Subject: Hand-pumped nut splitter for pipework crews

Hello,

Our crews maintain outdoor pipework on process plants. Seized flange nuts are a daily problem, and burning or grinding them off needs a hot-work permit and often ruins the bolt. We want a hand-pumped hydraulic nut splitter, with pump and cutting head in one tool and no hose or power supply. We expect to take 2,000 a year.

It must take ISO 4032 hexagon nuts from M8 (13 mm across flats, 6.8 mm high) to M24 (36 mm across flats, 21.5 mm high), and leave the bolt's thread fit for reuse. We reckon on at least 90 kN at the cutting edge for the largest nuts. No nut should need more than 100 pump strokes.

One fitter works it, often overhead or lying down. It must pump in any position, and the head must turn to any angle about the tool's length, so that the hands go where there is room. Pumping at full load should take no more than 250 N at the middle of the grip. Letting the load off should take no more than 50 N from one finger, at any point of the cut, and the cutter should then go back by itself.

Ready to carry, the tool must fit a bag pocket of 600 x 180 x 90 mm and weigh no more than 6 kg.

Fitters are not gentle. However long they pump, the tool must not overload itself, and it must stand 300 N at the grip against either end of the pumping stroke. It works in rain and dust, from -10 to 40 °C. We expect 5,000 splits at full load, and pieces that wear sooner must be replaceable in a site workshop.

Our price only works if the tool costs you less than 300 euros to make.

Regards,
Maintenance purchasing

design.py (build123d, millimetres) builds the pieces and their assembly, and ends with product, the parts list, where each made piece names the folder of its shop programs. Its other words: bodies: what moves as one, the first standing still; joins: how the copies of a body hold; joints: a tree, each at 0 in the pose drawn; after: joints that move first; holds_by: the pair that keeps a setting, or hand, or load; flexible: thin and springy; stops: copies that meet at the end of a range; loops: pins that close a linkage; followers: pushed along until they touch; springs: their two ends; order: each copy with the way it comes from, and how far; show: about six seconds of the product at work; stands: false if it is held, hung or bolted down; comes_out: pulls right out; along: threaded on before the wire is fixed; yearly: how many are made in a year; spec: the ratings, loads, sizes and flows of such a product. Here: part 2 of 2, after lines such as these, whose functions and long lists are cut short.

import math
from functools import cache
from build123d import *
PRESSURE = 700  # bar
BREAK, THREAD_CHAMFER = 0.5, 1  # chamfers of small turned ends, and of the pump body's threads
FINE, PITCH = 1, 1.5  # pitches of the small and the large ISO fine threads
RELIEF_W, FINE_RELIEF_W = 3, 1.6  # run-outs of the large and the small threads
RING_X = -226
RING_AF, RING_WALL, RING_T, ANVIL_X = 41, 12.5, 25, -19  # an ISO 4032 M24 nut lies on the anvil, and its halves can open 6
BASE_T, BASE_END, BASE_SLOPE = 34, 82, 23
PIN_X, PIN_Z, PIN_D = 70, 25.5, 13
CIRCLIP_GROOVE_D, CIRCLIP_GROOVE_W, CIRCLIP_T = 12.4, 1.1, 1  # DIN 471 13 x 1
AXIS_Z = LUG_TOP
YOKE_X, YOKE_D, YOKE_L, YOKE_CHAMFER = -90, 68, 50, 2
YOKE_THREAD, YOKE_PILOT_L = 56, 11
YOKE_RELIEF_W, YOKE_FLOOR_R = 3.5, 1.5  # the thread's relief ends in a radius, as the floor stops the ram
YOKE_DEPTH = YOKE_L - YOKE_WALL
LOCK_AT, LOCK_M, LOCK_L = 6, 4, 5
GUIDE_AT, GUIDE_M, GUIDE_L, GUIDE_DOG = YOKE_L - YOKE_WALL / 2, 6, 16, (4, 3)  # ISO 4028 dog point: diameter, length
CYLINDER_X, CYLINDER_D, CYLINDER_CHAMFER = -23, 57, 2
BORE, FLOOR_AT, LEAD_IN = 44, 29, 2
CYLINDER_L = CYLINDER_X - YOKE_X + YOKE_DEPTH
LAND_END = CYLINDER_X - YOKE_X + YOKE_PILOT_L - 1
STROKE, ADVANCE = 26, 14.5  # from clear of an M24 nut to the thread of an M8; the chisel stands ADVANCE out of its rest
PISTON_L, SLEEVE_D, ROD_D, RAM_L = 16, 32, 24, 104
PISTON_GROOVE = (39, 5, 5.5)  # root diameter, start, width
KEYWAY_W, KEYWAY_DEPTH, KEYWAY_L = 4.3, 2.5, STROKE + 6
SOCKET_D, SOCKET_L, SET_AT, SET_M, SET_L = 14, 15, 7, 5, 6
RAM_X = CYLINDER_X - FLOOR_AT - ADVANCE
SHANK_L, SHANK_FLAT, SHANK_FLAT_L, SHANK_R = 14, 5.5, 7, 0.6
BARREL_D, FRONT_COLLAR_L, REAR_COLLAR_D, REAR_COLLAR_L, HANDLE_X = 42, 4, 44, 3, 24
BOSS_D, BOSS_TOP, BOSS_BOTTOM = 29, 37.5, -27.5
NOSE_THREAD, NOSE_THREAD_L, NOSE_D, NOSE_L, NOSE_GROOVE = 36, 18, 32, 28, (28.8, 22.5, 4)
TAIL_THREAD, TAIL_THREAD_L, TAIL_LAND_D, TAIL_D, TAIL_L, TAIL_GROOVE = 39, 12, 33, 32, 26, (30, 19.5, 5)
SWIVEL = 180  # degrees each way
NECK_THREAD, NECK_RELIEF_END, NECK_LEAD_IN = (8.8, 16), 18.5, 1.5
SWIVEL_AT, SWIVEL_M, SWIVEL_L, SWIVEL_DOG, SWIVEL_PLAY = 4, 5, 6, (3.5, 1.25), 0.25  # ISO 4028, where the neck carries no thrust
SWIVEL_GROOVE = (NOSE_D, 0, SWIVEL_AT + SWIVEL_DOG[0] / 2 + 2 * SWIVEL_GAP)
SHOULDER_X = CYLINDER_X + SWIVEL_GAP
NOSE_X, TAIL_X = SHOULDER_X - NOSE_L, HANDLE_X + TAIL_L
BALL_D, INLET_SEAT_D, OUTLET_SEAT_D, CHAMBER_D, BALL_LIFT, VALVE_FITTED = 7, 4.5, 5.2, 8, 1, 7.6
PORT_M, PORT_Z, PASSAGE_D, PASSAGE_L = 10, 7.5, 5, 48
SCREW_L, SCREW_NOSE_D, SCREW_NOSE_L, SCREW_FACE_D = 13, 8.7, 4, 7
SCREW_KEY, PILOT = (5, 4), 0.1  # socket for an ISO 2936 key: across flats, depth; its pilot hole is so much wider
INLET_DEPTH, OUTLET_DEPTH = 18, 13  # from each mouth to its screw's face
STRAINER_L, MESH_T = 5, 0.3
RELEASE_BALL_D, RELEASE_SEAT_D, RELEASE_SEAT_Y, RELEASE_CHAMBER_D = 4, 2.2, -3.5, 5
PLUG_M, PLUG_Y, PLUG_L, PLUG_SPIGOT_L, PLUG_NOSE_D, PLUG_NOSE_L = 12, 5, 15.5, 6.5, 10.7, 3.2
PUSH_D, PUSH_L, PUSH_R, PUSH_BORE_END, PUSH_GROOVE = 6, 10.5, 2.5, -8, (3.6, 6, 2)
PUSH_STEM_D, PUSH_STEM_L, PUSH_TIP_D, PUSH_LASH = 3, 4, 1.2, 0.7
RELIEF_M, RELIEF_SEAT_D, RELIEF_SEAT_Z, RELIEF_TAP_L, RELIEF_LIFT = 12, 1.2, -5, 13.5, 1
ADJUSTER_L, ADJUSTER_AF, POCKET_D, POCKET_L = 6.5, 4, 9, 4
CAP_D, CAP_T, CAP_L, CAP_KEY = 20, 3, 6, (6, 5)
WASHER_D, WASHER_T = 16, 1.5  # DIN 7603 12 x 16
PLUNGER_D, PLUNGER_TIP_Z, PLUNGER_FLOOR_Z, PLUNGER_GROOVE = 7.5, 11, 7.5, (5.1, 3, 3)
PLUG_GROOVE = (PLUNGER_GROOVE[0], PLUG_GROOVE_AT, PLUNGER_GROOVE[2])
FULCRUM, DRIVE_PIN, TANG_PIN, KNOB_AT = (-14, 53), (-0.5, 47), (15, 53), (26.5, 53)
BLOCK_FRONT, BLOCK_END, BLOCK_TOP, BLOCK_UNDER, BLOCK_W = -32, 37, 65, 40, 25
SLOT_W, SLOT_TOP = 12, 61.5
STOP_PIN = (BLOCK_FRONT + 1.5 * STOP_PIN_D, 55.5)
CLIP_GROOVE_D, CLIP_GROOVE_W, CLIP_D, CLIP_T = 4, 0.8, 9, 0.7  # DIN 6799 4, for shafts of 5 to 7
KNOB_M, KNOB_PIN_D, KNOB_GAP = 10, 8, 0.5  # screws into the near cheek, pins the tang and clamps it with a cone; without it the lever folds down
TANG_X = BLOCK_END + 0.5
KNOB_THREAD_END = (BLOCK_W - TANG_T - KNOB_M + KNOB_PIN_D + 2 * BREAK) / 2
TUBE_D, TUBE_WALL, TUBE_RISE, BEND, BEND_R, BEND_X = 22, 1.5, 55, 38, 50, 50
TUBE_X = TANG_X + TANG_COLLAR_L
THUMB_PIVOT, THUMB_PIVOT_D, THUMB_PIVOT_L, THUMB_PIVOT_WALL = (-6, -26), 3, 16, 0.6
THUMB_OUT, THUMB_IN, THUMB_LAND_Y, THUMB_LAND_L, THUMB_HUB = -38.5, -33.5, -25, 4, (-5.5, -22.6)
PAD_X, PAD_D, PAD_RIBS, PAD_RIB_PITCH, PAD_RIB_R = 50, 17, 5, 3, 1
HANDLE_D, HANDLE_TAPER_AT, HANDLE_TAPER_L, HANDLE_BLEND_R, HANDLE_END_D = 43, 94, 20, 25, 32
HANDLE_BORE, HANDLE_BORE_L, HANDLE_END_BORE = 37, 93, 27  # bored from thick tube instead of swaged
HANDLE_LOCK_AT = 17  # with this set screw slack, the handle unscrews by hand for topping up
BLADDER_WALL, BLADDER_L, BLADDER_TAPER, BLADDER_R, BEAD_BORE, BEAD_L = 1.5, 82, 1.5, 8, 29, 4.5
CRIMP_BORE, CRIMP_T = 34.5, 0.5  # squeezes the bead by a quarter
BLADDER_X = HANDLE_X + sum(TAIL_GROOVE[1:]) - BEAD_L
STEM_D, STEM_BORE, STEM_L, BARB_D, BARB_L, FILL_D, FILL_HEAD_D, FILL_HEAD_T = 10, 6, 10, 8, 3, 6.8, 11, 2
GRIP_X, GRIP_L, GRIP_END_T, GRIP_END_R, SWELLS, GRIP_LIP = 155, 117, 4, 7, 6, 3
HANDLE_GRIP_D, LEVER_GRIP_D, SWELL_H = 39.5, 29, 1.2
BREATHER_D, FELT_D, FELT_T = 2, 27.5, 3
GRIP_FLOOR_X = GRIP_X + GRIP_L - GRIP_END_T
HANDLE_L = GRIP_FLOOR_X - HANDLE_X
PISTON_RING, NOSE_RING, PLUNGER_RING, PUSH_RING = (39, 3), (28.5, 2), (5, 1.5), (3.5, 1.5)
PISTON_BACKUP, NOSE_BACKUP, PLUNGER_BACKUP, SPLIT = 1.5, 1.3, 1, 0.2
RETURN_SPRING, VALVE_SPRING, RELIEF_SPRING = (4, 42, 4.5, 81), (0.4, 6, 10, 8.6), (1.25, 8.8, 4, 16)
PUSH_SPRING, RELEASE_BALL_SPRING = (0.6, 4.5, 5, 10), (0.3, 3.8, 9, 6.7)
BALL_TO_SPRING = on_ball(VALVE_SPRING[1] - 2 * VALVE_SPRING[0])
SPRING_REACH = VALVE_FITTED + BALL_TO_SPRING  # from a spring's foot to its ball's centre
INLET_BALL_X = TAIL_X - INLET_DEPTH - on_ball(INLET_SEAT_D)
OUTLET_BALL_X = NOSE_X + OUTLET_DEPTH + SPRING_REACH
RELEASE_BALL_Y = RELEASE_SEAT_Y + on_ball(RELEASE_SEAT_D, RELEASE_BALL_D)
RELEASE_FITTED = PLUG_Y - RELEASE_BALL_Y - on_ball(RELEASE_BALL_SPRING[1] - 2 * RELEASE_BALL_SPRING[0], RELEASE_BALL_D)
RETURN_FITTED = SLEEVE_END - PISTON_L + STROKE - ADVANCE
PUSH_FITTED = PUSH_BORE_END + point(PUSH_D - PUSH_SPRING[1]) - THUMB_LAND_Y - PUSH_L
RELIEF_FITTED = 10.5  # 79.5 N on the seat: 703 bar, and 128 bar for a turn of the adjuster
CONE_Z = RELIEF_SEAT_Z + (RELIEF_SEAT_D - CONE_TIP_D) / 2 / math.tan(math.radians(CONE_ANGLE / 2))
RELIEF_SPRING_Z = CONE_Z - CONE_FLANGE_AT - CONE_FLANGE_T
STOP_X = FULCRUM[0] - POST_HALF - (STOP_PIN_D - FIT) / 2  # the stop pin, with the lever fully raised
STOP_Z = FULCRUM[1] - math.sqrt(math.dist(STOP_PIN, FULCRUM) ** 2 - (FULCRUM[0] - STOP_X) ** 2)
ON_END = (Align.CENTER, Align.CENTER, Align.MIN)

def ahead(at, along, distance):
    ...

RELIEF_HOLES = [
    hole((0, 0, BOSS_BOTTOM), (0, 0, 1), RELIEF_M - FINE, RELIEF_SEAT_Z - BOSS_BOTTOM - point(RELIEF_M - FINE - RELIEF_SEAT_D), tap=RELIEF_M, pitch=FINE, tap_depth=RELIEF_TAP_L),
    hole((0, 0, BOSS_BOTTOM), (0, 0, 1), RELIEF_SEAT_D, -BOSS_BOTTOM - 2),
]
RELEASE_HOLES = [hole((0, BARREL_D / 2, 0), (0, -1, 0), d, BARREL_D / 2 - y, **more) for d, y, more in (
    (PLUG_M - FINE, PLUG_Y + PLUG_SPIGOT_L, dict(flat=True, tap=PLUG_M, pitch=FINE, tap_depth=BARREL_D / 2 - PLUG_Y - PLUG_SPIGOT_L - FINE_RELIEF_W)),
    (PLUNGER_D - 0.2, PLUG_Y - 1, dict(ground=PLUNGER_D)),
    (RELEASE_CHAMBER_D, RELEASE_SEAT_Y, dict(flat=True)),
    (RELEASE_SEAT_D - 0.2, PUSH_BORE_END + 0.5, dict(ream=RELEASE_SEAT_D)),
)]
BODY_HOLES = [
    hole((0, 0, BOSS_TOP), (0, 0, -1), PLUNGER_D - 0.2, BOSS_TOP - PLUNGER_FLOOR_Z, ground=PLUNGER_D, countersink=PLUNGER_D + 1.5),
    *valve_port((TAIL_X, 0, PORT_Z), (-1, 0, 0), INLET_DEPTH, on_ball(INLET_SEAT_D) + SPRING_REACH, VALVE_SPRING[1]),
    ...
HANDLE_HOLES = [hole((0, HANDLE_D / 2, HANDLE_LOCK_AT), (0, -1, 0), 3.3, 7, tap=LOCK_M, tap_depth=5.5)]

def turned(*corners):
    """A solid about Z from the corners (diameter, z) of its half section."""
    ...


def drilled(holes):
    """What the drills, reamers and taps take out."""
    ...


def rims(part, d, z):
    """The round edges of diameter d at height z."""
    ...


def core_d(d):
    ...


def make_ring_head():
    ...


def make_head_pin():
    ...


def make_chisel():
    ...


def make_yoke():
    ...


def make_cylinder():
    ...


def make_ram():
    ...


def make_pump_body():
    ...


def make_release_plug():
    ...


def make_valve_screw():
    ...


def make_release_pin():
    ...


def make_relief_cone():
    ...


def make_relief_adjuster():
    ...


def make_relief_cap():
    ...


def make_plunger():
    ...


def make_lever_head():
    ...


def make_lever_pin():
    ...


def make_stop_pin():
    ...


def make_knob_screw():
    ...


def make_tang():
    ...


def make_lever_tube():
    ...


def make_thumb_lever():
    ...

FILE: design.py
def make_handle():
    thread_l, taper_end = TAIL_THREAD_L - 1, HANDLE_TAPER_AT + HANDLE_TAPER_L
    seat = thread_l + RELIEF_W
    with BuildPart() as handle:
        add(turned((TAIL_THREAD, 0), (HANDLE_D, 0), (HANDLE_D, HANDLE_TAPER_AT), (HANDLE_END_D, taper_end), (HANDLE_END_D, HANDLE_L), (HANDLE_END_BORE, HANDLE_L),
                   (HANDLE_END_BORE, taper_end), (HANDLE_BORE, HANDLE_BORE_L), (HANDLE_BORE, seat + 0.5), (core_d(TAIL_THREAD), seat),
                   (TAIL_THREAD + 0.5, seat), (TAIL_THREAD + 0.5, thread_l), (TAIL_THREAD, thread_l)))
        fillet(rims(handle, HANDLE_D, HANDLE_TAPER_AT) + rims(handle, HANDLE_END_D, taper_end), HANDLE_BLEND_R)
        chamfer(rims(handle, HANDLE_END_D, HANDLE_L) + rims(handle, HANDLE_D, 0), BREAK)
        add(drilled(HANDLE_HOLES), mode=Mode.SUBTRACT)
    return handle.part


def make_bladder_room():
    end = BLADDER_L + STEM_L
    with BuildPart() as room:
        add(turned((0, 0), (BEAD_BORE, 0), (BEAD_BORE, BEAD_L), (TAIL_D, BEAD_L), (TAIL_D - BLADDER_TAPER, BLADDER_L), (STEM_BORE, BLADDER_L), (STEM_BORE, end), (0, end)))
        fillet(rims(room, TAIL_D - BLADDER_TAPER, BLADDER_L), BLADDER_R)
    return room.part


def make_bladder():
    outside, shoulder, end = TAIL_D + 2 * BLADDER_WALL, BLADDER_L + BLADDER_WALL, BLADDER_L + STEM_L
    with BuildPart() as bladder:
        add(turned((0, 0), (outside, 0), (outside, BEAD_L), (outside - BLADDER_TAPER, shoulder), (STEM_D, shoulder), (STEM_D, end), (0, end)))
        fillet(rims(bladder, outside - BLADDER_TAPER, shoulder), BLADDER_R + BLADDER_WALL)
        fillet(rims(bladder, STEM_D, shoulder), BLADDER_WALL)
        add(make_bladder_room(), mode=Mode.SUBTRACT)
    return bladder.part


def make_fill_plug():
    with BuildPart() as plug:
        add(turned((0, -FILL_HEAD_T), (FILL_HEAD_D, -FILL_HEAD_T), (FILL_HEAD_D, 0), (FILL_D, 0), (FILL_D, STEM_L), (BARB_D, STEM_L), (BARB_D, STEM_L + 0.5), (STEM_BORE - 1, STEM_L + BARB_L), (0, STEM_L + BARB_L)))
        chamfer(rims(plug, FILL_HEAD_D, -FILL_HEAD_T), BREAK)
    return plug.part


def make_grip_form(d):
    """A grip's outside: a lip, six swells and a rounded end."""
    valley, swell = d / 2 - SWELL_H, (GRIP_L - GRIP_LIP - GRIP_END_R / 2) / SWELLS
    with BuildPart() as form:
        with BuildSketch(Plane.XZ):
            with BuildLine():
                Polyline((0, GRIP_L), (0, 0), (valley + SWELL_H / 2, 0), (valley, GRIP_LIP))
                for k in range(SWELLS - 1):
                    z = GRIP_LIP + k * swell
                    ThreePointArc((valley, z), (d / 2, z + swell / 2), (valley, z + swell))
                crown = (d / 2, z + 1.5 * swell)
                TangentArc(crown, (valley, z + swell), tangent=(0, -1))
                FilletPolyline(crown, (d / 2, GRIP_L), (0, GRIP_L), radius=GRIP_END_R)
            make_face()
        revolve(axis=Axis.Z)
    return form.part


def make_handle_grip():
    with BuildPart() as grip:
        add(make_grip_form(HANDLE_GRIP_D))
        Cylinder(HANDLE_END_D / 2, GRIP_L - GRIP_END_T, align=ON_END, mode=Mode.SUBTRACT)
        Cylinder(BREATHER_D / 2, GRIP_L, align=ON_END, mode=Mode.SUBTRACT)
    return grip.part


def make_lever_grip():
    with BuildPart() as grip:
        add(make_grip_form(LEVER_GRIP_D))
        Cylinder(TUBE_D / 2, GRIP_L - GRIP_END_T, align=ON_END, mode=Mode.SUBTRACT)
        Cylinder(BREATHER_D / 2, GRIP_L, align=ON_END, mode=Mode.SUBTRACT)
    return grip.part


def make_ring(inside, outside, length):
    with BuildPart() as ring:
        with BuildSketch():
            Circle(outside / 2)
            if inside:
                Circle(inside / 2, mode=Mode.SUBTRACT)
        extrude(amount=length)
    return ring.part


def make_split_ring(inside, outside, length):
    with BuildPart() as ring:
        add(make_ring(inside, outside, length))
        # a back-up ring's cut is a slanting scarf, and a spring pin's slot is wider
        Box(outside, SPLIT, 3 * length, align=(Align.MIN, Align.CENTER, Align.CENTER), mode=Mode.SUBTRACT)
    return ring.part

def make_strainer():
    with BuildPart() as strainer:
        add(make_ring(0, PORT_M, STRAINER_L))
        with BuildSketch(Plane.XY.offset(MESH_T)):
            RegularPolygon(SCREW_KEY[0] / 2, 6, major_radius=False)
        extrude(amount=STRAINER_L, mode=Mode.SUBTRACT)
        with HexLocations(0.4, 5, 5):  # the mesh's openings
            Hole(0.3)
    return strainer.part


def make_breather_felt():
    return make_ring(0, FELT_D, FELT_T)


def make_spring(sizes, fitted):
    # the room that the coils take up
    return make_ring(sizes[1] - 2 * sizes[0], sizes[1], fitted)


def make_o_ring(bore, cord):
    with BuildPart() as ring:
        Torus((bore + cord) / 2, cord / 2)
    return ring.part


def make_set_screw(d, length, key, dog=None):
    tip = [(d, dog[1] + (d - dog[0]) / 2), dog, (dog[0], 0)] if dog else [(d, 0.1 * d), (0.8 * d, 0)]
    with BuildPart() as screw:
        add(turned((0, 0), (d, 0), *[(across, z - length) for across, z in tip], (0, -length)))
        with BuildSketch():
            RegularPolygon(key / 2, 6, major_radius=False)
        extrude(amount=-0.4 * d, mode=Mode.SUBTRACT)
    return screw.part


def make_e_clip():
    with BuildPart() as clip:
        with BuildSketch():
            Circle(CLIP_D / 2)
            Circle(CLIP_GROOVE_D / 2, mode=Mode.SUBTRACT)
            Polygon((0, 0.4 * CLIP_GROOVE_D), (0, -0.4 * CLIP_GROOVE_D), (CLIP_D / 2, -0.45 * CLIP_GROOVE_D), (CLIP_D / 2, 0.45 * CLIP_GROOVE_D), align=None, mode=Mode.SUBTRACT)
        extrude(amount=CLIP_T)
    return clip.part


def make_circlip():
    inner, band, lug, gap, eye = CIRCLIP_GROOVE_D / 2, 2, 3.4, 3.3, 1.7
    with BuildPart() as ring:
        with BuildSketch():
            with Locations((0, 0.2 * band)):
                Circle(inner + 0.8 * band)
            Rectangle(gap + 2 * lug, inner + lug, align=(Align.CENTER, Align.MAX))
            Circle(inner + lug, mode=Mode.INTERSECT)
            Circle(inner, mode=Mode.SUBTRACT)
            Rectangle(gap, 2 * inner, align=(Align.CENTER, Align.MAX), mode=Mode.SUBTRACT)
            with Locations(*[(side * (gap + lug) / 2, -inner - lug / 3) for side in (1, -1)]):
                Circle(eye / 2, mode=Mode.SUBTRACT)
        extrude(amount=CIRCLIP_T)
    return ring.part


FORE, AFT, FAR, NEAR, UP, DOWN = (0, -90, 0), (0, 90, 0), (-90, 0, 0), (90, 0, 0), (0, 0, 0), (180, 0, 0)  # where a piece's Z points


def spot(x, y=0, z=0):
    return [x, y, AXIS_Z + z]


def at(x, y=0, z=0, way=UP):
    return Location(spot(x, y, z), way)


def ring_at(ring_groove, backup):
    """Middle of an O-ring that shares its groove with a back-up ring, which lies at the groove's far end."""
    return ring_groove[1] + (ring_groove[2] - backup) / 2


if __name__ == "__main__":
    head_pin, circlip, lever_pin, e_clip, valve_screw = make_head_pin(), make_circlip(), make_lever_pin(), make_e_clip(), make_valve_screw()
    ball, valve_spring = Sphere(BALL_D / 2), make_spring(VALVE_SPRING, VALVE_FITTED)
    plunger_ring, plunger_backup = make_o_ring(*PLUNGER_RING), make_split_ring(PLUNGER_GROOVE[0], PLUNGER_D, PLUNGER_BACKUP)
    clip_y = BLOCK_W / 2 + 0.25
    assembly = Compound(children=[
        at(0) * make_pump_body(),  # Pump body-1
        at(RING_X) * make_ring_head(),  # Ring head-1
        *[at(RING_X + PIN_X, -BASE_T / 2, z, FAR) * head_pin for z in (PIN_Z, -PIN_Z)],  # Head pin
        *[at(RING_X + PIN_X, BASE_T / 2 + 0.25, z, FAR) * Rot(0, 0, 270) * circlip for z in (PIN_Z, -PIN_Z)],  # Circlip
        at(YOKE_X, way=FORE) * make_yoke(),  # Yoke-1
        at(YOKE_X - LOCK_AT, -CYLINDER_D / 2 - LOCK_L, 0, NEAR) * make_set_screw(LOCK_M, LOCK_L, 2),  # Yoke screw-1

        at(YOKE_X - GUIDE_AT, ROD_D / 2 - KEYWAY_DEPTH + 0.5 + GUIDE_L, 0, FAR) * make_set_screw(GUIDE_M, GUIDE_L, 3, GUIDE_DOG),  # Guide screw, thread lock-1
        at(CYLINDER_X, way=FORE) * make_cylinder(),  # Cylinder-1
        at(CYLINDER_X - SWIVEL_AT, NOSE_D / 2 + SWIVEL_PLAY + SWIVEL_L, 0, FAR) * make_set_screw(SWIVEL_M, SWIVEL_L, 2.5, SWIVEL_DOG),  # Swivel screw-1
        at(RAM_X, way=FORE) * make_ram(),  # Ram-1
        at(RAM_X - ring_at(PISTON_GROOVE, PISTON_BACKUP), way=FORE) * make_o_ring(*PISTON_RING),  # Piston seal-1
        at(RAM_X - sum(PISTON_GROOVE[1:]), way=AFT) * make_split_ring(PISTON_GROOVE[0], BORE, PISTON_BACKUP),  # Piston back-up ring-1
        at(RAM_X - PISTON_L, way=FORE) * make_spring(RETURN_SPRING, RETURN_FITTED),  # Return spring-1
        at(RAM_X - RAM_L, way=FORE) * make_chisel(),  # Chisel-1
        at(RAM_X - RAM_L + SET_AT, SHANK_FLAT + SET_L, 0, FAR) * make_set_screw(SET_M, SET_L, 2.5),  # Chisel screw-1
        at(SHOULDER_X - NOSE_BACKUP - ring_at(NOSE_GROOVE, NOSE_BACKUP), way=FORE) * make_o_ring(*NOSE_RING),  # Nose seal-1
        at(SHOULDER_X - NOSE_GROOVE[1], way=FORE) * make_split_ring(NOSE_GROOVE[0], NOSE_D, NOSE_BACKUP),  # Nose back-up ring-1
        at(0, 0, PLUNGER_TIP_Z) * make_plunger(),  # Plunger-1
        at(0, 0, PLUNGER_TIP_Z + ring_at(PLUNGER_GROOVE, PLUNGER_BACKUP)) * plunger_ring,  # Plunger seal-1
        at(0, 0, PLUNGER_TIP_Z + sum(PLUNGER_GROOVE[1:]), DOWN) * plunger_backup,  # Plunger back-up ring-1
        at(INLET_BALL_X, 0, PORT_Z) * ball,  # Valve ball-1
        at(OUTLET_BALL_X, 0, PORT_Z) * ball,  # Valve ball-2
        at(0, RELEASE_BALL_Y) * Sphere(RELEASE_BALL_D / 2),  # Release ball-1
        at(INLET_BALL_X - BALL_TO_SPRING, 0, PORT_Z, FORE) * valve_spring,  # Valve spring-1
        at(OUTLET_BALL_X - BALL_TO_SPRING, 0, PORT_Z, FORE) * valve_spring,  # Valve spring-2
        at(0, PLUG_Y - RELEASE_FITTED, 0, FAR) * make_spring(RELEASE_BALL_SPRING, RELEASE_FITTED),  # Release ball spring-1
        at(TAIL_X - INLET_DEPTH, 0, PORT_Z, AFT) * valve_screw,  # Valve screw-1
        at(NOSE_X + OUTLET_DEPTH, 0, PORT_Z, FORE) * valve_screw,  # Valve screw-2
        at(0, PLUG_Y, 0, FAR) * make_release_plug(),  # Release plug-1
        at(0, PLUG_Y + ring_at(PLUG_GROOVE, PLUNGER_BACKUP), 0, FAR) * plunger_ring,  # Plug seal-1
        at(0, PLUG_Y + sum(PLUG_GROOVE[1:]), 0, NEAR) * plunger_backup,  # Plug back-up ring-1
        at(TAIL_X - STRAINER_L, 0, PORT_Z, AFT) * make_strainer(),  # Strainer-1
        at(0, THUMB_LAND_Y, 0, FAR) * make_release_pin(),  # Release pin-1
        at(0, THUMB_LAND_Y + ring_at(PUSH_GROOVE, 0), 0, FAR) * make_o_ring(*PUSH_RING),  # Release seal-1
        at(0, THUMB_LAND_Y + PUSH_L, 0, FAR) * make_spring(PUSH_SPRING, PUSH_FITTED),  # Release spring-1
        at(0) * make_thumb_lever(),  # Thumb lever-1
        at(*THUMB_PIVOT, -THUMB_PIVOT_L / 2) * make_split_ring(THUMB_PIVOT_D - 2 * THUMB_PIVOT_WALL, THUMB_PIVOT_D, THUMB_PIVOT_L),  # Thumb pivot-1
        at(0, 0, CONE_Z, DOWN) * make_relief_cone(),  # Relief cone-1
        at(0, 0, RELIEF_SPRING_Z, DOWN) * make_spring(RELIEF_SPRING, RELIEF_FITTED),  # Relief spring-1
        at(0, 0, RELIEF_SPRING_Z - RELIEF_FITTED + POCKET_L, DOWN) * make_relief_adjuster(),  # Relief adjuster-1
        at(0, 0, BOSS_BOTTOM, DOWN) * make_ring(RELIEF_M + 0.2, WASHER_D, WASHER_T),  # Sealing ring-1
        at(0, 0, BOSS_BOTTOM - WASHER_T, DOWN) * make_relief_cap(),  # Relief cap-1
        at(0) * make_lever_head(),  # Lever head-1
        at(STOP_PIN[0], BLOCK_W / 2, STOP_PIN[1], NEAR) * make_stop_pin(),  # Stop pin-1
        *[at(x, BLOCK_W / 2, z, NEAR) * lever_pin for x, z in (FULCRUM, DRIVE_PIN)],  # Lever pin
        at(TANG_PIN[0], -BLOCK_W / 2, TANG_PIN[1], FAR) * lever_pin,  # Lever pin-3
        *[at(x, -clip_y, z, NEAR) * Rot(0, 0, turn) * e_clip for (x, z), turn in zip((STOP_PIN, FULCRUM, DRIVE_PIN), (-20, -130, -20))],  # E-clip
        at(TANG_PIN[0], clip_y, TANG_PIN[1], FAR) * Rot(0, 0, 90) * e_clip,  # E-clip-4
        at(KNOB_AT[0], -BLOCK_W / 2, KNOB_AT[1], FAR) * make_knob_screw(),  # Knob screw-1
        at(TANG_X, 0, TANG_PIN[1], AFT) * make_tang(),  # Tang-1
        at(TUBE_X, 0, TANG_PIN[1]) * make_lever_tube(),  # Lever tube-1
        at(GRIP_X, 0, TANG_PIN[1] + TUBE_RISE, AFT) * make_lever_grip(),  # Lever grip-1
        at(BLADDER_X, way=AFT) * make_bladder(),  # Bladder-1
        at(BLADDER_X, way=AFT) * make_ring(CRIMP_BORE, CRIMP_BORE + 2 * CRIMP_T, BEAD_L),  # Bladder ring-1
        at(BLADDER_X + BLADDER_L + STEM_L, way=FORE) * make_fill_plug(),  # Fill plug-1
        at(HANDLE_X, way=AFT) * make_handle(),  # Handle-1
        at(HANDLE_X + HANDLE_LOCK_AT, TAIL_LAND_D / 2 + LOCK_L, 0, FAR) * make_set_screw(LOCK_M, LOCK_L, 2),  # Handle screw-1
        at(GRIP_FLOOR_X, way=FORE) * make_breather_felt(),  # Breather felt-1
        at(GRIP_X, way=AFT) * make_handle_grip(),  # Handle grip-1
    ])


LIFT = Vector(STOP_PIN[0] - FULCRUM[0], STOP_PIN[1] - FULCRUM[1]).get_angle(Vector(STOP_X - FULCRUM[0], STOP_Z - FULCRUM[1]))
PLUNGER_STROKE = (DRIVE_PIN[0] - FULCRUM[0]) * math.sin(math.radians(LIFT)) + (FULCRUM[1] - DRIVE_PIN[1]) * (1 - math.cos(math.radians(LIFT)))
PAD_REACH = (PAD_X + PAD_D / 2 - THUMB_PIVOT[0], THUMB_PIVOT[1] - THUMB_IN)
PRESS = math.degrees(math.asin((-HANDLE_D / 2 - THUMB_PIVOT[1]) / math.hypot(*PAD_REACH)) + math.atan2(PAD_REACH[1], PAD_REACH[0]))
PUSH_STROKE = (PUSH_D / 2 - PUSH_R - THUMB_PIVOT[0]) * math.tan(math.radians(PRESS)) + (PUSH_R + THUMB_LAND_Y - THUMB_PIVOT[1]) * (1 / math.cos(math.radians(PRESS)) - 1)
LEVER_END, HANDLE_END = (Vector(GRIP_X + GRIP_L - GRIP_END_R, z) - Vector(TANG_PIN) for z in (TANG_PIN[1] + TUBE_RISE - LEVER_GRIP_D / 2 + GRIP_END_R, HANDLE_GRIP_D / 2 - GRIP_END_R))
FOLD = LEVER_END.get_angle(HANDLE_END) - math.degrees(math.acos((LEVER_END.length**2 + HANDLE_END.length**2 - 4 * GRIP_END_R**2) / (2 * LEVER_END.length * HANDLE_END.length)))  # grip on grip
KNOB_OUT = 360 * BLOCK_W / FINE
X, Y, Z = [1, 0, 0], [0, 1, 0], [0, 0, 1]
BACK_X, BACK_Y, BACK_Z = [-1, 0, 0], [0, -1, 0], [0, 0, -1]
CR_MO, BLACK, SILVER, RUBBER = "alloy steel 42CrMo4", "blackened steel", "#c9ccd6 paint", "black rubber"
THREAD_LOCKED = [  # with a medium-strength, oil-proof anaerobic
    ("Guide screw, thread lock-1", "Yoke-1"), ("Yoke screw-1", "Yoke-1"), ("Chisel screw-1", "Ram-1"),
    ("Swivel screw-1", "Cylinder-1"), *[(copy, "Pump body-1") for copy in ("Valve screw-1", "Valve screw-2", "Release plug-1", "Relief adjuster-1")],
]
IN_BLADDER, IN_PUMP, IN_CYLINDER = spot(TAIL_X + 10), spot(0, 0, PORT_Z), spot(RAM_X + 5)


def force(d):
    return round(PRESSURE / 10 * math.pi * d**2 / 4)


def made(folder, material, finish, *threads):
    return {"folder": folder, "material": material, "finish": finish, **({"threads": list(threads)} if threads else {})}


def thread(male, d, pitch, start, end):
    ends = [[0, 0, p] if isinstance(p, (int, float)) else list(p) for p in (start, end)]
    return {"male": male, "d": d, "pitch": pitch, "from": ends[0], "to": ends[1]}


def tapped(holes):
    return [thread(False, h["tap"], h["pitch"], h["at"], ahead(h["at"], h["along"], h["tap_depth"])) for h in holes if "pitch" in h]


def o_ring(sizes):
    return {"bought": "ORING {}x{}".format(*sizes), "material": "rubber NBR", "finish": RUBBER}


def backup(root, outside, thickness):
    return {"bought": f"PTFE back-up ring {root} x {outside} x {thickness}, scarf cut", "material": "PTFE", "finish": "white plastic", "flexible": True}


def dog_screw(d, pitch, length, dog):
    return {"bought": f"dog point set screw ISO 4028 M{d} x {length}, 45H", "material": CR_MO, "finish": BLACK, "threads": [thread(True, d, pitch, 0, dog[1] + (d - dog[0]) / 2 - length)]}


def put(copies, way, travel):
    return {"put": copies if isinstance(copies, list) else [copies], "from": way, "travel": travel}


def valve(name, place, axis, lift):
    # oil lifts it against its spring, and no stop ends the travel; a hand pump's flow needs less lift than this
    return {"name": name, "type": "slide", "on": "frame", "moves": name, "at": place, "axis": axis, "range": [0, lift], "holds_by": "load"}


def spring(copy, fixed, body, moving, base="frame"):
    return {"copy": copy, "from": [base, fixed], "to": [body, moving]}


def pump_stroke(ram):
    return [{"move": {"pump": LIFT, "inlet": BALL_LIFT, "outlet": 0}, "seconds": 0.5}, {"move": {"pump": 0, "inlet": 0, "outlet": BALL_LIFT, "ram": ram}, "seconds": 0.5}]


product = {
    "name": "Hand-pumped hydraulic nut splitter",
    "yearly": 2000,
    "pieces": {
        "Pump body": made("pump_body", CR_MO, BLACK, thread(True, TAIL_THREAD, PITCH, (HANDLE_X + RELIEF_W, 0, 0), (HANDLE_X + TAIL_THREAD_L, 0, 0)),
                          thread(True, NOSE_THREAD, PITCH, (SHOULDER_X - SWIVEL_GROOVE[2], 0, 0), (SHOULDER_X - NOSE_THREAD_L, 0, 0)), *tapped(RELIEF_HOLES + RELEASE_HOLES + BODY_HOLES)),
        "Ring head": made("ring_head", CR_MO, BLACK),
        "Head pin": made("head_pin", CR_MO, BLACK),
        "Yoke": made("yoke", CR_MO, BLACK, thread(False, YOKE_THREAD, PITCH, YOKE_PILOT_L, YOKE_DEPTH - YOKE_RELIEF_W)),
        "Cylinder": made("cylinder", CR_MO, BLACK, thread(True, YOKE_THREAD, PITCH, LAND_END + RELIEF_W, CYLINDER_L), thread(False, NOSE_THREAD, PITCH, *NECK_THREAD)),
        "Ram": made("ram", CR_MO, "steel"),
        "Chisel": made("chisel", "tool steel O1", BLACK),
        "Plunger": made("plunger", "bearing steel 100Cr6", "steel"),

        "Valve screw": made("valve_screw", CR_MO, "steel", thread(True, PORT_M, FINE, SCREW_NOSE_L, SCREW_L)),
        "Release plug": made("release_plug", CR_MO, BLACK, thread(True, PLUG_M, FINE, PLUG_SPIGOT_L + PLUG_NOSE_L, PLUG_L)),
        "Release pin": made("release_pin", "stainless steel 420", "stainless steel"),
        "Relief cone": made("relief_cone", "bearing steel 100Cr6", "steel"),
        "Relief adjuster": made("relief_adjuster", "free-cutting steel 11SMnPb30", "steel", thread(True, RELIEF_M, FINE, 0, ADJUSTER_L)),
        "Relief cap": made("relief_cap", CR_MO, BLACK, thread(True, RELIEF_M, FINE, -CAP_L, -FINE_RELIEF_W)),
        "Thumb lever": made("thumb_lever", "cast steel", "zinc steel"),
        "Lever head": made("lever_head", "steel C45", "zinc steel", thread(False, KNOB_M, FINE, *[(KNOB_AT[0], -w / 2, KNOB_AT[1]) for w in (BLOCK_W, SLOT_W)])),
        "Lever pin": made("lever_pin", CR_MO, BLACK),
        "Stop pin": made("stop_pin", CR_MO, BLACK),
        "Knob screw": made("knob_screw", CR_MO, BLACK, thread(True, KNOB_M, FINE, FINE_RELIEF_W - KNOB_GAP, KNOB_THREAD_END)),
        "Tang": made("tang", "structural steel S355", SILVER),
        "Lever tube": made("lever_tube", "structural steel S355", SILVER),
        "Lever grip": made("lever_grip", "rubber NBR", RUBBER),
        "Handle": made("handle", "aluminium 6061-T6", SILVER, thread(False, TAIL_THREAD, PITCH, 0, TAIL_THREAD_L - 1)),
        "Handle grip": made("handle_grip", "rubber NBR", RUBBER),
        "Bladder": made("bladder", "rubber NBR", RUBBER),
        "Fill plug": made("fill_plug", "free-cutting steel 11SMnPb30", "zinc steel"),
        "Breather felt": made("breather_felt", "felt", "grey felt"),
        "Return spring": made("return_spring", "spring steel", "steel"),  # phosphated, so dull grey
        "Valve spring": made("valve_spring", "spring steel", "steel"),
        "Release spring": made("release_spring", "spring steel", "steel"),
        "Release ball spring": made("release_ball_spring", "spring steel", "steel"),
        "Relief spring": made("relief_spring", "spring steel", "steel"),
        "Valve ball": {"bought": f"BALL {BALL_D}"},
        "Release ball": {"bought": f"BALL {RELEASE_BALL_D}"},
        "Piston seal": o_ring(PISTON_RING),
        "Nose seal": o_ring(NOSE_RING),
        "Plunger seal": o_ring(PLUNGER_RING),
        "Plug seal": o_ring(PLUNGER_RING),
        "Release seal": o_ring(PUSH_RING),
        "Piston back-up ring": backup(PISTON_GROOVE[0], BORE, PISTON_BACKUP),
        "Nose back-up ring": backup(NOSE_GROOVE[0], NOSE_D, NOSE_BACKUP),
        "Plunger back-up ring": backup(PLUNGER_GROOVE[0], PLUNGER_D, PLUNGER_BACKUP),
        "Plug back-up ring": backup(PLUNGER_GROOVE[0], PLUNGER_D, PLUNGER_BACKUP),
        "Bladder ring": {"bought": f"multi-crimp ring {BEAD_L} x {CRIMP_T}, closed to {CRIMP_BORE}", "material": "stainless steel 304", "finish": "stainless steel"},
        "Strainer": {"bought": f"screw-in filter insert M{PORT_M} x {FINE}, {STRAINER_L} long, wire mesh 150 um", "material": "stainless steel 304", "finish": "stainless steel",
                     "threads": [thread(True, PORT_M, FINE, 0, STRAINER_L)]},
        "Sealing ring": {"bought": "flat sealing ring DIN 7603 12 x 16 x 1.5, aluminium, for M12", "material": "aluminium 1050-H14", "finish": "aluminium"},

        "Circlip": {"bought": "shaft circlip DIN 471 13 x 1, groove 12.4 x 1.1", "material": "spring steel", "finish": "blackened spring steel", "flexible": True},
        "E-clip": {"bought": f"DIN6799 {CLIP_GROOVE_D}", "finish": BLACK},
        "Thumb pivot": {"bought": f"slotted spring pin ISO 8752 {THUMB_PIVOT_D} x {THUMB_PIVOT_L}, heavy duty", "material": "spring steel", "finish": "oiled spring steel", "flexible": True},
        "Yoke screw": {"bought": f"ISO4026 M{LOCK_M}x{LOCK_L}", "finish": BLACK},
        "Chisel screw": {"bought": f"ISO4026 M{SET_M}x{SET_L}", "finish": BLACK},
        "Handle screw": {"bought": f"ISO4026 M{LOCK_M}x{LOCK_L}", "finish": BLACK},
        "Guide screw, thread lock": dog_screw(GUIDE_M, 1, GUIDE_L, GUIDE_DOG),
        "Swivel screw": dog_screw(SWIVEL_M, 0.8, SWIVEL_L, SWIVEL_DOG),
    },
    "bodies": {
        "frame": ["Pump body-1"],
        "head": ["Cylinder-1", "Swivel screw-1", "Yoke-1", "Yoke screw-1", "Guide screw, thread lock-1", "Ring head-1", "Head pin-1", "Head pin-2", "Circlip-1", "Circlip-2"],
        "ram": ["Ram-1", "Piston seal-1", "Piston back-up ring-1", "Chisel-1", "Chisel screw-1"],
        "lever": ["Lever head-1", "Stop pin-1", *[f"Lever pin-{k}" for k in (1, 2, 3)], *[f"E-clip-{k}" for k in (1, 2, 3, 4)]],
        "arm": ["Tang-1", "Lever tube-1", "Lever grip-1"],
        "knob": ["Knob screw-1"],
        "plunger": ["Plunger-1", "Plunger seal-1", "Plunger back-up ring-1"],
        "thumb": ["Thumb lever-1"],
        "push": ["Release pin-1", "Release seal-1"],
        "inlet": ["Valve ball-1"],
        "outlet": ["Valve ball-2"],
        "release": ["Release ball-1"],
        "relief": ["Relief cone-1"],
    },
    "joins": [
        ["Tang-1", "Lever tube-1", "weld"],  # TIG butt weld over the spigot, dressed flush
        ["Lever grip-1", "Lever tube-1", "glue"],
        ["Handle grip-1", "Handle-1", "glue"],
        *[[*pair, "glue"] for pair in THREAD_LOCKED],  # screwed and thread-locked; a tool undoes them
        ["Thumb pivot-1", "Pump body-1", "press"],
        ["Breather felt-1", "Handle-1", "press"],
        ["Fill plug-1", "Bladder-1", "snap"],
        ["Bladder-1", "Pump body-1", "snap"],
        ["Bladder ring-1", "Bladder-1", "crimp"],
    ],
    "joints": [
        {"name": "pump", "type": "hinge", "on": "frame", "moves": "lever", "at": spot(FULCRUM[0], 0, FULCRUM[1]), "axis": BACK_Y, "range": [0, LIFT], "holds_by": "hand"},
        {"name": "plunger", "type": "slide", "on": "frame", "moves": "plunger", "at": spot(0, 0, PLUNGER_TIP_Z), "axis": Z, "range": [0, PLUNGER_STROKE]},
        {"name": "knob", "type": "screw", "on": "lever", "moves": "knob", "at": spot(KNOB_AT[0], -BLOCK_W / 2, KNOB_AT[1]), "axis": BACK_Y, "pitch": FINE, "range": [0, KNOB_OUT], "comes_out": True},
        {"name": "fold", "type": "hinge", "on": "lever", "moves": "arm", "at": spot(TANG_PIN[0], 0, TANG_PIN[1]), "axis": Y, "range": [0, FOLD], "after": {"knob": KNOB_OUT},
         "holds_by": ["Knob screw-1", "Tang-1"]},
        {"name": "swivel", "type": "screw", "on": "frame", "moves": "head", "at": spot(CYLINDER_X), "axis": BACK_X, "pitch": PITCH, "range": [-SWIVEL, SWIVEL], "holds_by": ["Nose seal-1", "Cylinder-1"]},
        {"name": "ram", "type": "slide", "on": "head", "moves": "ram", "at": spot(RAM_X), "axis": BACK_X, "range": [-ADVANCE, STROKE - ADVANCE], "holds_by": "load"},
        {"name": "thumb", "type": "hinge", "on": "frame", "moves": "thumb", "at": spot(*THUMB_PIVOT), "axis": Z, "range": [0, PRESS]},
        {"name": "push", "type": "slide", "on": "frame", "moves": "push", "at": spot(0, THUMB_LAND_Y), "axis": Y, "range": [0, PUSH_STROKE]},
        {"name": "release", "type": "slide", "on": "frame", "moves": "release", "at": spot(0, RELEASE_BALL_Y), "axis": Y, "range": [0, PUSH_STROKE - PUSH_LASH]},
        valve("inlet", spot(INLET_BALL_X, 0, PORT_Z), BACK_X, BALL_LIFT),
        valve("outlet", spot(OUTLET_BALL_X, 0, PORT_Z), BACK_X, BALL_LIFT),
        valve("relief", spot(0, 0, CONE_Z), BACK_Z, RELIEF_LIFT),
    ],
    "loops": [{"between": ["plunger", "lever"], "type": "slot", "at": spot(DRIVE_PIN[0], 0, DRIVE_PIN[1]), "axis": Y, "along": X}],
    "followers": [
        {"joint": "push", "between": ["Release pin-1", "Thumb lever-1"], "toward": -1},
        {"joint": "release", "between": ["Release ball-1", "Release pin-1"], "toward": -1},
    ],
    "stops": [
        {"joint": "pump", "at": 0, "between": ["Lever head-1", "Pump body-1"]},
        {"joint": "pump", "at": LIFT, "between": ["Stop pin-1", "Pump body-1"]},
        {"joint": "knob", "at": 0, "between": ["Knob screw-1", "Tang-1"]},
        {"joint": "fold", "at": FOLD, "between": ["Lever grip-1", "Handle grip-1"]},
        {"joint": "swivel", "at": -SWIVEL, "between": ["Cylinder-1", "Pump body-1"]},
        {"joint": "swivel", "at": SWIVEL, "between": ["Swivel screw-1", "Pump body-1"]},
        {"joint": "ram", "at": -ADVANCE, "between": ["Ram-1", "Cylinder-1"]},
        {"joint": "ram", "at": STROKE - ADVANCE, "between": ["Ram-1", "Yoke-1"]},
        {"joint": "thumb", "at": 0, "between": ["Thumb lever-1", "Pump body-1"]},
        {"joint": "thumb", "at": PRESS, "between": ["Thumb lever-1", "Handle-1"]},
    ],
    "springs": [
        spring("Return spring-1", spot(YOKE_X - YOKE_DEPTH), "ram", spot(RAM_X - PISTON_L), "head"),
        spring("Valve spring-1", spot(INLET_BALL_X - SPRING_REACH, 0, PORT_Z), "inlet", spot(INLET_BALL_X - BALL_TO_SPRING, 0, PORT_Z)),
        spring("Valve spring-2", spot(NOSE_X + OUTLET_DEPTH, 0, PORT_Z), "outlet", spot(OUTLET_BALL_X - BALL_TO_SPRING, 0, PORT_Z)),
        spring("Release ball spring-1", spot(0, PLUG_Y), "release", spot(0, PLUG_Y - RELEASE_FITTED)),
        spring("Release spring-1", spot(0, THUMB_LAND_Y + PUSH_L + PUSH_FITTED), "push", spot(0, THUMB_LAND_Y + PUSH_L)),
        spring("Relief spring-1", spot(0, 0, RELIEF_SPRING_Z - RELIEF_FITTED), "relief", spot(0, 0, RELIEF_SPRING_Z)),
    ],
    "order": [
        {"put": ["Pump body-1"]},  # all four valve seats are first coined, each with a spare ball or cone
        *[put(copy, X, 40) for copy in ("Valve spring-1", "Valve ball-1", "Valve screw-1", "Strainer-1")],
        *[put(copy, BACK_X, 40) for copy in ("Valve ball-2", "Valve spring-2", "Valve screw-2", "Nose back-up ring-1", "Nose seal-1")],
        {"group": "plug", "steps": [{"put": ["Release plug-1"]}, put("Plug back-up ring-1", BACK_Y, 15), put("Plug seal-1", BACK_Y, 15)]},
        *[put(copy, Y, 40) for copy in ("Release ball-1", "Release ball spring-1", "@plug")],
        *[put(copy, BACK_Z, 40) for copy in ("Relief cone-1", "Relief spring-1", "Relief adjuster-1")],
        {"group": "push", "steps": [{"put": ["Release pin-1"]}, put("Release seal-1", Y, 20), put("Release spring-1", Y, 20)]},
        put("@push", BACK_Y, 40),
        put("Thumb lever-1", BACK_Y, 30),
        put("Thumb pivot-1", BACK_Z, 30),
        {"group": "plunger", "steps": [{"put": ["Plunger-1"]}, put("Plunger back-up ring-1", BACK_Z, 15), put("Plunger seal-1", BACK_Z, 15)]},
        put("@plunger", Z, 60),
        {"group": "ram", "steps": [{"put": ["Ram-1"]}, put("Piston back-up ring-1", X, 20), put("Piston seal-1", X, 20)]},
        put("Cylinder-1", BACK_X, 40),
        put("Swivel screw-1", Y, 15),
        put("@ram", BACK_X, 80),
        put("Return spring-1", BACK_X, 100),
        put("Yoke-1", BACK_X, 100),
        put("Yoke screw-1", BACK_Y, 15),
        put("Guide screw, thread lock-1", Y, 30),
        put("Chisel-1", BACK_X, 30),
        put("Chisel screw-1", Y, 15),
        put("Ring head-1", BACK_X, 100),
        put(["Head pin-1", "Head pin-2"], BACK_Y, 45),
        put(["Circlip-1", "Circlip-2"], Y, 10),
        put("Bladder-1", X, 20),
        put("Bladder ring-1", X, 100),
        put("Lever head-1", Z, 40),
        put(["Stop pin-1", "Lever pin-1", "Lever pin-2"], Y, 35),
        put(["E-clip-1", "E-clip-2", "E-clip-3"], BACK_Y, 10),
        {"group": "lever", "steps": [{"put": ["Tang-1"]}, put("Lever tube-1", X, 20), put("Lever grip-1", X, 130)]},
        put("@lever", X, 40),
        put("Lever pin-3", BACK_Y, 35),
        put("E-clip-4", Y, 10),
        put("Knob screw-1", BACK_Y, 35),
        # in a vice, lower boss up and fed with oil through the bladder's stem, the tool is pumped against a load cell, and the adjuster is set to 106 kN, locked and capped
        *[put(copy, BACK_Z, 20) for copy in ("Sealing ring-1", "Relief cap-1")],
        put("Fill plug-1", X, 20),  # after bleeding and topping up with grade 32 oil, stem up and ram home; the oil is no piece
        put("Handle-1", X, 130),
        put("Handle screw-1", Y, 15),
        put("Breather felt-1", X, 10),
        put("Handle grip-1", X, 130),
    ],
    "show": [
        {"move": {"swivel": SWIVEL}, "seconds": 0.8},
        {"move": {"swivel": 0}, "seconds": 0.8},
        *pump_stroke((STROKE - ADVANCE) / 3), *pump_stroke((STROKE - ADVANCE) * 2 / 3), *pump_stroke(STROKE - ADVANCE),
        {"move": {"thumb": PRESS, "outlet": 0}, "seconds": 0.4},
        {"move": {"ram": -ADVANCE}, "seconds": 1},
        {"move": {"thumb": 0}, "seconds": 0.4},
    ],
    "stands": False,
    "spec": {
        "size": [531, 72.5, 161],
        "grams": 5400,
        "work": [
            {"drive": "pump", "by": "hand", "out": "plunger", "travel": 12.7, "newtons": force(PLUNGER_D)},
            {"drive": "thumb", "by": "finger", "out": "release", "travel": 0.5, "newtons": force(RELEASE_SEAT_D)},
        ],
        "loads": [
            {"in": "Cylinder-1", "bar": PRESSURE},
            {"in": "Pump body-1", "bar": PRESSURE},
            # the thrust closes through the oil, so only the nose's share, 56 kN, passes the neck and its thread
            {"on": "Ring head-1", "newtons": force(BORE), "way": BACK_X, "at": spot(RING_X + ANVIL_X)},
            {"joint": "pump", "newtons": 300},
        ],
        "flows": [
            {"of": "hydraulic oil", "bar": 1, "in": IN_BLADDER, "out": IN_PUMP, "open": {"inlet": BALL_LIFT}, "shut": {"inlet": 0}},
            {"of": "hydraulic oil", "bar": PRESSURE, "in": IN_PUMP, "out": IN_CYLINDER, "open": {"outlet": BALL_LIFT}, "shut": {"outlet": 0}},
            {"of": "hydraulic oil", "bar": PRESSURE, "in": IN_CYLINDER, "out": IN_BLADDER, "open": {"thumb": PRESS, "push": PUSH_STROKE, "release": PUSH_STROKE - PUSH_LASH}, "shut": {"thumb": 0}},
            {"of": "hydraulic oil", "bar": PRESSURE, "in": IN_CYLINDER, "out": IN_BLADDER, "open": {"relief": RELIEF_LIFT}, "shut": {"relief": 0}},
        ],
    },
}
